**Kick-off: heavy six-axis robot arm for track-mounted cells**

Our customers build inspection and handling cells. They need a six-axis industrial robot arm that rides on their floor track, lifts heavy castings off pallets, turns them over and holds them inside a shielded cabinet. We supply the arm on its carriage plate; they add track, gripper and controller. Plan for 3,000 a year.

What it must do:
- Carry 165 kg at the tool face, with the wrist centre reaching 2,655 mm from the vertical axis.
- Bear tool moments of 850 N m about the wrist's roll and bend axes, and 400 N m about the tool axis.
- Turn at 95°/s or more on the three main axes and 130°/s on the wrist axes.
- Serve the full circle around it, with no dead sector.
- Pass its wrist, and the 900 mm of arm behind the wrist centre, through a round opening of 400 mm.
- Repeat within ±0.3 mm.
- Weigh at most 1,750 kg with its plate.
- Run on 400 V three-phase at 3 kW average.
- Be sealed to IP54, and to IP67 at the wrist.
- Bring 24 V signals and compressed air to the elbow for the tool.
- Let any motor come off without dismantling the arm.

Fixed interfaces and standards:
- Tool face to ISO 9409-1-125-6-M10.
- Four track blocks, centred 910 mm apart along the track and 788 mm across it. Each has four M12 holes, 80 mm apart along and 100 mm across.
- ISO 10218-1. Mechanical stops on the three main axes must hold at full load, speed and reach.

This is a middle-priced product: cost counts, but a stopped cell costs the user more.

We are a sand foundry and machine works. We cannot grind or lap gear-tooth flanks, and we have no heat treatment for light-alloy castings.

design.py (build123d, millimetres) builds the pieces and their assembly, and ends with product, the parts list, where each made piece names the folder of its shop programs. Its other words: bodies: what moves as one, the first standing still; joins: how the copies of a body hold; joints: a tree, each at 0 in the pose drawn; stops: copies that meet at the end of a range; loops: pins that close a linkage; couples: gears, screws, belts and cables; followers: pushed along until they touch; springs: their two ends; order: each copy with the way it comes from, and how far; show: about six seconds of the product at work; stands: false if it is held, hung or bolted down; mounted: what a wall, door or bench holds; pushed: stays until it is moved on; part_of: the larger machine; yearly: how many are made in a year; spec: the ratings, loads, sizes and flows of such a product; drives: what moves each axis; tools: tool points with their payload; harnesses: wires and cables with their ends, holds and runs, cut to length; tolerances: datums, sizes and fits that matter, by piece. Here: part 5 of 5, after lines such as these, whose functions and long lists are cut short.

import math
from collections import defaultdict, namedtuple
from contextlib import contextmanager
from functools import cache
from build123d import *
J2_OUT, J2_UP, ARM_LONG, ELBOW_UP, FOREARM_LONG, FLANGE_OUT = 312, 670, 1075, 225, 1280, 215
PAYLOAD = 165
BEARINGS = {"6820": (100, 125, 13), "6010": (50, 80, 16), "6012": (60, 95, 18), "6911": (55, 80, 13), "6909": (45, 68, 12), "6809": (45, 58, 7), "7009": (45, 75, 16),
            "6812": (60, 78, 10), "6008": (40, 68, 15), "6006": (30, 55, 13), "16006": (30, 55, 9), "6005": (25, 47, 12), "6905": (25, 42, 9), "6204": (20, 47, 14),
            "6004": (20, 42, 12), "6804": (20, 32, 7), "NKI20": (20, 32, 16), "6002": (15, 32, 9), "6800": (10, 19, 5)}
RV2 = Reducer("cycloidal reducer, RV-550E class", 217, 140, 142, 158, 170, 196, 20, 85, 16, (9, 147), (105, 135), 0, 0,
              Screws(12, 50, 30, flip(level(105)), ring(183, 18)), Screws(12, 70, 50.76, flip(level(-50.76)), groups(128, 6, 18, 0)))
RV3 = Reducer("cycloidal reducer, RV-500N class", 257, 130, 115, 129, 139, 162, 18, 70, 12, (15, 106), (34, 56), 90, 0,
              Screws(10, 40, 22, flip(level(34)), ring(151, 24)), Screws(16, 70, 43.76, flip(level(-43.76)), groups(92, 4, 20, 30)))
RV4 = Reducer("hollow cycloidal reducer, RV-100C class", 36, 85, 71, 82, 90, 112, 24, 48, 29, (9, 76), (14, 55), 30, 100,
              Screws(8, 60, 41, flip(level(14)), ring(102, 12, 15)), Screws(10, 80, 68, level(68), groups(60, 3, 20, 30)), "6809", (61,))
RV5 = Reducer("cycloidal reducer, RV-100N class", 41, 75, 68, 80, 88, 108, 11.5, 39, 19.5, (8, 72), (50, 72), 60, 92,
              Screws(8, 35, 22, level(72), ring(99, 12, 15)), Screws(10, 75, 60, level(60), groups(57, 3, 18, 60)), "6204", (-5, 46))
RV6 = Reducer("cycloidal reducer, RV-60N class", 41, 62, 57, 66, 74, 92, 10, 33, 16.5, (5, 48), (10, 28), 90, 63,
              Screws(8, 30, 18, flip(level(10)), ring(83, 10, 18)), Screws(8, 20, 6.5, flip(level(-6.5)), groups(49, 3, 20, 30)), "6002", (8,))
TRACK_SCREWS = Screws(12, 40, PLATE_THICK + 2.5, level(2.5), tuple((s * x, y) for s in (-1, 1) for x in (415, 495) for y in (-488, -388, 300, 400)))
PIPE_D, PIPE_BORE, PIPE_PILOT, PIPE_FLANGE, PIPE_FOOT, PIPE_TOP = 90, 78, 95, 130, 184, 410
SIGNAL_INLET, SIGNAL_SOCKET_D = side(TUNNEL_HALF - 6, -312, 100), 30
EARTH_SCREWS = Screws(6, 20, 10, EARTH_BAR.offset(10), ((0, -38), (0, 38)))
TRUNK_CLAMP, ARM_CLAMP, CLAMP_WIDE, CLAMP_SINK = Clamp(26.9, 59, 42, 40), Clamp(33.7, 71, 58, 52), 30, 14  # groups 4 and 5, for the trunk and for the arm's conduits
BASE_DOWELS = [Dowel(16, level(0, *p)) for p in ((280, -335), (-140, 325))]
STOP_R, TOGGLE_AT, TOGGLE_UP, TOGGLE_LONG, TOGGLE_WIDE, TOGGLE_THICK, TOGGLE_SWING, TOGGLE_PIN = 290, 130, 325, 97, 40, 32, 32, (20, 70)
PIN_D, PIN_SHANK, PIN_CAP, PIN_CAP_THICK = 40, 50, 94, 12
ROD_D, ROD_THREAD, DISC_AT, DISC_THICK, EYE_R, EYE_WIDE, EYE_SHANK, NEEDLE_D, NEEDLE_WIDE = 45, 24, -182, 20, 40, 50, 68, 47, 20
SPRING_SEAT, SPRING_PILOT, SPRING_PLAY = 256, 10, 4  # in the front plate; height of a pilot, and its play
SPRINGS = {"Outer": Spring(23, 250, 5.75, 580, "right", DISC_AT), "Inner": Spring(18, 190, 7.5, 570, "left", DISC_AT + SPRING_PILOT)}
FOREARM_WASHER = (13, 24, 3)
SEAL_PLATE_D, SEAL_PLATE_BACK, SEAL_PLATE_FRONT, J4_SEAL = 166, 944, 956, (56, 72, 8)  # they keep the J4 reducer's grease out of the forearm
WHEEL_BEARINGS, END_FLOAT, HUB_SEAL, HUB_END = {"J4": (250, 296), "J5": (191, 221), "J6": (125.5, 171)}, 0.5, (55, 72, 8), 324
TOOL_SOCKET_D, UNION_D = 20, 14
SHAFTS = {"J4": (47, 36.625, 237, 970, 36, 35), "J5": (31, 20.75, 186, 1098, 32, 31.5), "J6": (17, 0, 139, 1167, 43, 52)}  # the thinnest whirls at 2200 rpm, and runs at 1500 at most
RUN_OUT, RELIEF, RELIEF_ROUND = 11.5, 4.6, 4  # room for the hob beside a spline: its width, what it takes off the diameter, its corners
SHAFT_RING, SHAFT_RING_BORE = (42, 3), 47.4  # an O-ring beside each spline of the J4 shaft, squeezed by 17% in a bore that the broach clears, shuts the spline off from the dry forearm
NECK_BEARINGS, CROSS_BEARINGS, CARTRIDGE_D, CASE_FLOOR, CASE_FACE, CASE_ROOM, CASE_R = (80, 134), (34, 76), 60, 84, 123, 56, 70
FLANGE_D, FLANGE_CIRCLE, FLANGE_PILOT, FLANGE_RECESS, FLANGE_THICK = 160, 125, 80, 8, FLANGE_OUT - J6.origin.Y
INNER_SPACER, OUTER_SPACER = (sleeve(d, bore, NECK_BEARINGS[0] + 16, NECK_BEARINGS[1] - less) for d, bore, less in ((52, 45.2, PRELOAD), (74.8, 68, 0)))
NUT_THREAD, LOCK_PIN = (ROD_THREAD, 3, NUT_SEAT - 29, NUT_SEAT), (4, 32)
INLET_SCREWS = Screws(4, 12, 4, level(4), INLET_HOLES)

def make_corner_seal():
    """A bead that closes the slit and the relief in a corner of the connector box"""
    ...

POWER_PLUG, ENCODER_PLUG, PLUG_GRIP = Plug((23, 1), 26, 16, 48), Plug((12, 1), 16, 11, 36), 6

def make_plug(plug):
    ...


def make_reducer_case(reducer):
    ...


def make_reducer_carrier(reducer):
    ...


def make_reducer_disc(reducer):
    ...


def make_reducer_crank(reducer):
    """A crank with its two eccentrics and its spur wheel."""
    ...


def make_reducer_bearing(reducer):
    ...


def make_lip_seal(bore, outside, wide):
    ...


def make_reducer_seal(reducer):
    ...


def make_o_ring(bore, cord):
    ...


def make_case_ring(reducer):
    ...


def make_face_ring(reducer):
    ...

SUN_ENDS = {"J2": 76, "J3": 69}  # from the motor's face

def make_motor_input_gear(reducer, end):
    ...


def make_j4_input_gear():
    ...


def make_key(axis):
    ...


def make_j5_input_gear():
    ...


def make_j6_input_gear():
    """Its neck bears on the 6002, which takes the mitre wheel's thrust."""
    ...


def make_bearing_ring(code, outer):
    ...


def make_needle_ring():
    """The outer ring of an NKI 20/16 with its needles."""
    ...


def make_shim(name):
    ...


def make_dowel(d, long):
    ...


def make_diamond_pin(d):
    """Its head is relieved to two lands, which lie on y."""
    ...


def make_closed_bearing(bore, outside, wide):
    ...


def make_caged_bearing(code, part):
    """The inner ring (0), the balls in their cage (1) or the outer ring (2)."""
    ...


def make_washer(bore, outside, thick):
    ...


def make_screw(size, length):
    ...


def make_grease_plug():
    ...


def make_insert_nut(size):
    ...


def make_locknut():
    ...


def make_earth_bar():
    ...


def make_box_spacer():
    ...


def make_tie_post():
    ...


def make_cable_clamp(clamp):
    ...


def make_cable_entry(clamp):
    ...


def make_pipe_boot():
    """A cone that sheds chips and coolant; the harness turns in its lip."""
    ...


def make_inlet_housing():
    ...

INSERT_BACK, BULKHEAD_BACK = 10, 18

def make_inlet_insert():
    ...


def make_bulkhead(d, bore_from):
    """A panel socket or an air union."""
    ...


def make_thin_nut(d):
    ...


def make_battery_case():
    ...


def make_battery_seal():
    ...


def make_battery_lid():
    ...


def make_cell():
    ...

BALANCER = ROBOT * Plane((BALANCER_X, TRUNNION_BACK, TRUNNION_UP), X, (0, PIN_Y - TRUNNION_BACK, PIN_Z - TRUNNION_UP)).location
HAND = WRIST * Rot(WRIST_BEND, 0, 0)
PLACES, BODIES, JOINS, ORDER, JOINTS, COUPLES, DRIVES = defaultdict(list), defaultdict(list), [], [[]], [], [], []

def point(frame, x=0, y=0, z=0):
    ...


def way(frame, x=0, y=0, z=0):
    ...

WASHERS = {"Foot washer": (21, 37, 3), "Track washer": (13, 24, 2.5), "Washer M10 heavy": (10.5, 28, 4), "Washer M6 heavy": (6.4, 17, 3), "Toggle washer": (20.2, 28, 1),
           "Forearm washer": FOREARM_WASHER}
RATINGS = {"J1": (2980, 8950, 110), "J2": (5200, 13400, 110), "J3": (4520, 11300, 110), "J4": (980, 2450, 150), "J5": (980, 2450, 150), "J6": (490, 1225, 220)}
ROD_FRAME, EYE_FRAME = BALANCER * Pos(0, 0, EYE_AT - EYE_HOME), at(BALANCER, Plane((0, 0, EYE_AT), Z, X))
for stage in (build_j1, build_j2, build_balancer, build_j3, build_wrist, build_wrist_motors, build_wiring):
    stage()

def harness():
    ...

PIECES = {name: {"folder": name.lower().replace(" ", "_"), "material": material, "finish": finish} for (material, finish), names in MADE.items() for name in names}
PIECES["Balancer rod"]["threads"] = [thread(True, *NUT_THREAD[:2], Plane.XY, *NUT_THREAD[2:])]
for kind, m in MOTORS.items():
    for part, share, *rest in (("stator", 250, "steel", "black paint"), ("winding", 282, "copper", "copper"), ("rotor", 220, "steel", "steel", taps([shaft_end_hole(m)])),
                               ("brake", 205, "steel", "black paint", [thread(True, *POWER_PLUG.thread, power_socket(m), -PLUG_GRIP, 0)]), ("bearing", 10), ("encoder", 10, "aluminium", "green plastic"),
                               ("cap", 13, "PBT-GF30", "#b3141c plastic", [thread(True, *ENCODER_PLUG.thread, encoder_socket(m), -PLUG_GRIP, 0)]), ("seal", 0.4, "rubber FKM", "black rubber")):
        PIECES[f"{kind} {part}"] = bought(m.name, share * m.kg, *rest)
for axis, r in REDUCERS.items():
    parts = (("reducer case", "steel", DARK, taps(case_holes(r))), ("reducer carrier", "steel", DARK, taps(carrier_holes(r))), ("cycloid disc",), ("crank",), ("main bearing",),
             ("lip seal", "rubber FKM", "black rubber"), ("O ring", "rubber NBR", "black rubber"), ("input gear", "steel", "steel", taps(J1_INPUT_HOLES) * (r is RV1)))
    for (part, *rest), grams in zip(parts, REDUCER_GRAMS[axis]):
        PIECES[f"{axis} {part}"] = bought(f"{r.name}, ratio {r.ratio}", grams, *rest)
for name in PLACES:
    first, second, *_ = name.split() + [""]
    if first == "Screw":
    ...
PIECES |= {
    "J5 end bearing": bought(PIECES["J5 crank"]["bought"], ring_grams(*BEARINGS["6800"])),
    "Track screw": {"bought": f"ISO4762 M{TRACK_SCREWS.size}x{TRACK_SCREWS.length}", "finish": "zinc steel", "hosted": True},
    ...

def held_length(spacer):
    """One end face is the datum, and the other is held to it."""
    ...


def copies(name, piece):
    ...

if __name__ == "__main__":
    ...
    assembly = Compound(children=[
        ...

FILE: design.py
        *copies("J2 O ring", make_case_ring(RV2)),  # J2 O ring
        *copies("J2 face ring", make_face_ring(RV2)),  # J2 face ring
        *copies("J2 input gear", make_motor_input_gear(RV2, SUN_ENDS["J2"])),  # J2 input gear
        *copies("J3 reducer case", make_reducer_case(RV3)),  # J3 reducer case
        *copies("J3 reducer carrier", make_reducer_carrier(RV3)),  # J3 reducer carrier
        *copies("J3 cycloid disc", make_reducer_disc(RV3)),  # J3 cycloid disc
        *copies("J3 crank", make_reducer_crank(RV3)),  # J3 crank
        *copies("J3 main bearing", make_reducer_bearing(RV3)),  # J3 main bearing
        *copies("J3 lip seal", make_reducer_seal(RV3)),  # J3 lip seal
        *copies("J3 O ring", make_case_ring(RV3)),  # J3 O ring
        *copies("J3 face ring", make_face_ring(RV3)),  # J3 face ring
        *copies("J3 input gear", make_motor_input_gear(RV3, SUN_ENDS["J3"])),  # J3 input gear
        *copies("J4 input seal", make_lip_seal(*J4_SEAL)),  # J4 input seal
        *copies("J4 reducer case", make_reducer_case(RV4)),  # J4 reducer case
        *copies("J4 reducer carrier", make_reducer_carrier(RV4)),  # J4 reducer carrier
        *copies("J4 cycloid disc", make_reducer_disc(RV4)),  # J4 cycloid disc
        *copies("J4 crank", make_reducer_crank(RV4)),  # J4 crank
        *copies("J4 main bearing", make_reducer_bearing(RV4)),  # J4 main bearing
        *copies("J4 lip seal", make_reducer_seal(RV4)),  # J4 lip seal
        *copies("J4 O ring", make_case_ring(RV4)),  # J4 O ring
        *copies("J4 face ring", make_face_ring(RV4)),  # J4 face ring
        *copies("J4 input gear", make_j4_input_gear()),  # J4 input gear
        *copies("J4 input bearing", make_closed_bearing(*BEARINGS[RV4.input_bearing])),  # J4 input bearing
        *copies("J5 reducer case", make_reducer_case(RV5)),  # J5 reducer case
        *copies("J5 reducer carrier", make_reducer_carrier(RV5)),  # J5 reducer carrier
        *copies("J5 cycloid disc", make_reducer_disc(RV5)),  # J5 cycloid disc
        *copies("J5 crank", make_reducer_crank(RV5)),  # J5 crank
        *copies("J5 main bearing", make_reducer_bearing(RV5)),  # J5 main bearing
        *copies("J5 lip seal", make_reducer_seal(RV5)),  # J5 lip seal
        *copies("J5 O ring", make_case_ring(RV5)),  # J5 O ring
        *copies("J5 face ring", make_face_ring(RV5)),  # J5 face ring
        *copies("J5 input gear", make_j5_input_gear()),  # J5 input gear
        *copies("J5 input bearing", make_closed_bearing(*BEARINGS[RV5.input_bearing])),  # J5 input bearing
        *copies("J6 reducer case", make_reducer_case(RV6)),  # J6 reducer case
        *copies("J6 reducer carrier", make_reducer_carrier(RV6)),  # J6 reducer carrier
        *copies("J6 cycloid disc", make_reducer_disc(RV6)),  # J6 cycloid disc
        *copies("J6 crank", make_reducer_crank(RV6)),  # J6 crank
        *copies("J6 main bearing", make_reducer_bearing(RV6)),  # J6 main bearing
        *copies("J6 lip seal", make_reducer_seal(RV6)),  # J6 lip seal
        *copies("J6 O ring", make_case_ring(RV6)),  # J6 O ring
        *copies("J6 input gear", make_j6_input_gear()),  # J6 input gear
        *copies("J6 input bearing", make_closed_bearing(*BEARINGS[RV6.input_bearing])),  # J6 input bearing
        *copies("Bearing 6820 inner ring", make_bearing_ring("6820", outer=False)),  # Bearing 6820 inner ring
        *copies("Bearing 6820 outer ring", make_bearing_ring("6820", outer=True)),  # Bearing 6820 outer ring
        *copies("Bearing 6010 inner ring", make_bearing_ring("6010", outer=False)),  # Bearing 6010 inner ring
        *copies("Bearing 6010 outer ring", make_bearing_ring("6010", outer=True)),  # Bearing 6010 outer ring
        *copies("Bearing 6012 inner ring", make_bearing_ring("6012", outer=False)),  # Bearing 6012 inner ring
        *copies("Bearing 6012 outer ring", make_bearing_ring("6012", outer=True)),  # Bearing 6012 outer ring
        *copies("Bearing 6909 inner ring", make_bearing_ring("6909", outer=False)),  # Bearing 6909 inner ring
        *copies("Bearing 6909 outer ring", make_bearing_ring("6909", outer=True)),  # Bearing 6909 outer ring
        *copies("Bearing 6005 inner ring", make_caged_bearing("6005", 0)),  # Bearing 6005 inner ring
        *copies("Bearing 6005 outer ring", make_caged_bearing("6005", 2)),  # Bearing 6005 outer ring
        *copies("Bearing 6005 balls", make_caged_bearing("6005", 1)),  # Bearing 6005 balls
        *copies("Bearing 7009 inner ring", make_bearing_ring("7009", outer=False)),  # Bearing 7009 inner ring
        *copies("Bearing 7009 outer ring", make_bearing_ring("7009", outer=True)),  # Bearing 7009 outer ring
        *copies("Bearing 6804 inner ring", make_bearing_ring("6804", outer=False)),  # Bearing 6804 inner ring
        *copies("Bearing 6804 outer ring", make_bearing_ring("6804", outer=True)),  # Bearing 6804 outer ring
        *copies("Bearing 6812 inner ring", make_bearing_ring("6812", outer=False)),  # Bearing 6812 inner ring
        *copies("Bearing 6812 outer ring", make_bearing_ring("6812", outer=True)),  # Bearing 6812 outer ring
        *copies("Bearing 6004 inner ring", make_bearing_ring("6004", outer=False)),  # Bearing 6004 inner ring
        *copies("Bearing 6004 outer ring", make_bearing_ring("6004", outer=True)),  # Bearing 6004 outer ring
        *copies("Bearing 6911 inner ring", make_bearing_ring("6911", outer=False)),  # Bearing 6911 inner ring
        *copies("Bearing 6911 outer ring", make_bearing_ring("6911", outer=True)),  # Bearing 6911 outer ring
        *copies("Bearing 6905 inner ring", make_bearing_ring("6905", outer=False)),  # Bearing 6905 inner ring
        *copies("Bearing 6905 outer ring", make_bearing_ring("6905", outer=True)),  # Bearing 6905 outer ring
        *copies("Bearing 16006 inner ring", make_bearing_ring("16006", outer=False)),  # Bearing 16006 inner ring
        *copies("Bearing 16006 outer ring", make_bearing_ring("16006", outer=True)),  # Bearing 16006 outer ring
        *copies("Bearing NKI20 inner ring", make_bearing_ring("NKI20", outer=False)),  # Bearing NKI20 inner ring
        *copies("Bearing NKI20 outer ring", make_needle_ring()),  # Bearing NKI20 outer ring
        *copies("Track washer", make_washer(*WASHERS["Track washer"])),  # Track washer
        *copies("Track screw", make_screw(*TRACK_SCREWS[:2])),  # Track screw
        *copies("Trunk clamp", make_cable_clamp(TRUNK_CLAMP)),  # Trunk clamp
        *copies("Foot washer", make_washer(*WASHERS["Foot washer"])),  # Foot washer
        *copies("O ring 95x2", make_o_ring(95, 2)),  # O ring 95x2
        *copies("Pipe seal", make_lip_seal(PIPE_D, 110, 12)),  # Pipe seal
        *copies("Grease plug", make_grease_plug()),  # Grease plug
        *copies("O ring 115x2", make_o_ring(115, 2)),  # O ring 115x2
        *copies("Dowel 6x16", make_diamond_pin(6)),  # Dowel 6x16
        *copies("Dowel 8x20", make_diamond_pin(8)),  # Dowel 8x20
        *copies("Dowel 16x40", make_dowel(16, 40)),  # Dowel 16x40
        *copies("Diamond pin", make_diamond_pin(BASE_DOWELS[1].d)),  # Diamond pin
        *copies("Toggle pin", make_dowel(*TOGGLE_PIN)),  # Toggle pin
        *copies("Toggle washer", make_washer(*WASHERS["Toggle washer"])),  # Toggle washer
        *copies("Lock pin", make_dowel(*LOCK_PIN)),  # Lock pin
        *copies("Neck shim", make_shim("Neck shim")),  # Neck shim
        *copies("Gear shim", make_shim("Gear shim")),  # Gear shim
        *copies("Mitre shim", make_shim("Mitre shim")),  # Mitre shim
        *copies("J5 key", make_key("J5")),  # J5 key
        *copies("J6 key", make_key("J6")),  # J6 key

        *copies("Needle bearing", make_closed_bearing(PIN_D, NEEDLE_D, NEEDLE_WIDE)),  # Needle bearing
        *copies("Rod nut", make_insert_nut(ROD_THREAD)),  # Rod nut
        *copies("O ring 210x2", make_o_ring(210, 2)),  # O ring 210x2
        *copies("Forearm seal", make_lip_seal(*HUB_SEAL)),  # Forearm seal
        *copies("Washer M10 heavy", make_washer(*WASHERS["Washer M10 heavy"])),  # Washer M10 heavy
        *copies("Forearm washer", make_washer(*FOREARM_WASHER)),  # Forearm washer
        *copies("O ring 42x3", make_o_ring(SHAFTS["J4"][0] - RELIEF, SHAFT_RING[1])),  # O ring 42x3
        *copies("Locknut", make_locknut()),  # Locknut
        *copies("Trunnion seal", make_lip_seal(CARTRIDGE_D, 78, 7)),  # Trunnion seal
        *copies("J5 end bearing", make_closed_bearing(*BEARINGS["6800"])),  # J5 end bearing
        *copies("O ring 155x3", make_o_ring(155, 3)),  # O ring 155x3
        *copies("O ring 60x2", make_o_ring(60, 2)),  # O ring 60x2
        *copies("Washer M6 heavy", make_washer(*WASHERS["Washer M6 heavy"])),  # Washer M6 heavy
        *copies("O ring 110x2", make_o_ring(110, 2)),  # O ring 110x2
        *copies("Tool socket", make_bulkhead(TOOL_SOCKET_D, 4)),  # Tool socket
        *copies("Tool socket nut", make_thin_nut(TOOL_SOCKET_D)),  # Tool socket nut
        *copies("Air union", make_bulkhead(UNION_D, -BULKHEAD_BACK)),  # Air union
        *copies("Air union nut", make_thin_nut(UNION_D)),  # Air union nut
        *copies("Tie post", make_tie_post()),  # Tie post
        *copies("Earth screw", make_screw(*EARTH_SCREWS[:2])),  # Earth screw
        *copies("Battery case", make_battery_case()),  # Battery case
        *copies("Arm clamp", make_cable_clamp(ARM_CLAMP)),  # Arm clamp
        *copies("Cable entry", make_cable_entry(ARM_CLAMP)),  # Cable entry
        *copies("Base entry", make_cable_entry(TRUNK_CLAMP)),  # Base entry
        *copies("Pipe boot", make_pipe_boot()),  # Pipe boot
        *copies("Signal socket", make_bulkhead(SIGNAL_SOCKET_D, 4)),  # Signal socket
        *copies("Earth bar", make_earth_bar()),  # Earth bar
        *copies("Corner seal", make_corner_seal()),  # Corner seal
        *copies("Battery seal", make_battery_seal()),  # Battery seal
        *copies("Power plug", make_plug(POWER_PLUG)),  # Power plug
        *copies("Encoder plug", make_plug(ENCODER_PLUG)),  # Encoder plug
        *copies("Box spacer", make_box_spacer()),  # Box spacer
        *copies("Inlet housing", make_inlet_housing()),  # Inlet housing
        *copies("Inlet insert", make_inlet_insert()),  # Inlet insert
        *copies("Inlet nut", make_insert_nut(INLET_SCREWS.size)),  # Inlet nut
        *copies("Cell", make_cell()),  # Cell
        *copies("Battery lid", make_battery_lid()),  # Battery lid
        *copies("Screw M4x12", make_screw(4, 12)),  # Screw M4x12
        *copies("Screw M4x16", make_screw(4, 16)),  # Screw M4x16
        *copies("Screw M5x12", make_screw(5, 12)),  # Screw M5x12
        *copies("Screw M5x16", make_screw(5, 16)),  # Screw M5x16
        *copies("Screw M6x12", make_screw(6, 12)),  # Screw M6x12
        *copies("Screw M6x14", make_screw(6, 14)),  # Screw M6x14
        *copies("Screw M6x16", make_screw(6, 16)),  # Screw M6x16
        *copies("Screw M6x20", make_screw(6, 20)),  # Screw M6x20
        *copies("Screw M6x40", make_screw(6, 40)),  # Screw M6x40
        *copies("Screw M6x50", make_screw(6, 50)),  # Screw M6x50
        *copies("Screw M6x55", make_screw(6, 55)),  # Screw M6x55
        *copies("Screw M8x16", make_screw(8, 16)),  # Screw M8x16
        *copies("Screw M8x20", make_screw(8, 20)),  # Screw M8x20
        *copies("Screw M8x25", make_screw(8, 25)),  # Screw M8x25
        *copies("Screw M8x30", make_screw(8, 30)),  # Screw M8x30
        *copies("Screw M8x35", make_screw(8, 35)),  # Screw M8x35
        *copies("Screw M8x60", make_screw(8, 60)),  # Screw M8x60
        *copies("Screw M10x20", make_screw(10, 20)),  # Screw M10x20
        *copies("Screw M10x25", make_screw(10, 25)),  # Screw M10x25
        *copies("Screw M10x40", make_screw(10, 40)),  # Screw M10x40
        *copies("Screw M10x60", make_screw(10, 60)),  # Screw M10x60
        *copies("Screw M10x75", make_screw(10, 75)),  # Screw M10x75
        *copies("Screw M10x80", make_screw(10, 80)),  # Screw M10x80
        *copies("Screw M12x40", make_screw(12, 40)),  # Screw M12x40
        *copies("Screw M12x45", make_screw(12, 45)),  # Screw M12x45
        *copies("Screw M12x50", make_screw(12, 50)),  # Screw M12x50
        *copies("Screw M12x70", make_screw(12, 70)),  # Screw M12x70
        *copies("Screw M12x80", make_screw(12, 80)),  # Screw M12x80
        *copies("Screw M12x180", make_screw(12, 180)),  # Screw M12x180
        *copies("Screw M16x50", make_screw(16, 50)),  # Screw M16x50
        *copies("Screw M16x70", make_screw(16, 70)),  # Screw M16x70
        *copies("Screw M16x130", make_screw(16, 130)),  # Screw M16x130
        *copies("Screw M20x65", make_screw(20, 65)),  # Screw M20x65
    ])

product = {
    "name": "Six-axis industrial robot, 165 kg, 2655 mm reach, on its carriage plate",
    "yearly": 3000,
    "pieces": PIECES,
    "bodies": dict(BODIES),
    "joins": JOINS,
    "joints": sorted(JOINTS, key=lambda joint: joint["name"] not in RATINGS),
    "loops": [{"between": ["rod", "lower arm"], "at": point(EYE_FRAME), "axis": way(EYE_FRAME, z=1)}],
    "couples": COUPLES,
    "followers": [{"joint": "toggle", "between": ["Stop toggle-1", "Stop pin-1"], "pushed": True}],
    "stops": [{"joint": "toggle", "at": angle, "between": ["Stop toggle-1", "Turret-1"]} for angle in (-TOGGLE_SWING, TOGGLE_SWING)],
    "springs": [{"copy": f"{which} spring-1", "from": ["rod", point(ROD_FRAME, z=s.seat)], "to": ["barrel", point(BALANCER, z=SPRING_SEAT)]} for which, s in SPRINGS.items()],
    "drives": DRIVES,
    "tools": [{"on": "Tool flange-1", "at": point(HAND, y=FLANGE_OUT), "payload_kg": PAYLOAD}],
    "harnesses": [harness()],
    "tolerances": {"Inner spacer": held_length(INNER_SPACER), "Outer spacer": held_length(OUTER_SPACER)},
    "order": ORDER[0],
    "show": [{"move": {"J1": 90, "J2": -41, "J3": 53.5, "J5": -102.5, "J6": 90}, "seconds": 1.6},
             {"move": {"J2": -56, "J3": 63.5, "J5": -97.5}, "seconds": 0.7},
             {"move": {"J2": -16, "J3": 53.5, "J5": -127.5}, "seconds": 0.9},
             {"move": {"J1": -90, "J3": 78.5, "J4": 180, "J5": -22.5, "J6": -180}, "seconds": 2.6},
             {"move": {"J2": -51, "J3": 113.5, "J4": 180, "J5": -22.5}, "seconds": 0.9},
             {"move": {"J1": 0, "J2": 0, "J3": 0, "J4": 0, "J5": 0, "J6": 0}, "seconds": 2}],
    "stands": False,
    "mounted": ["Carriage plate-1"],
    "part_of": "floor track of a robot cell",
    # 1170 kg for the arm, and the carriage plate; the watts are the average draw; the wrist is sealed to IP67 and the rest to IP54
    "spec": {"grams": 1_170_000 + 261_000, "volts": 400, "watts": 3000, "ip": 54, "mates": [["Tool flange-1", f"PCD {FLANGE_CIRCLE}"]],
             "loads": [{"on": "Tool flange-1", "newtons": round(9.81 * PAYLOAD), "way": [0, 0, -1]}]}}
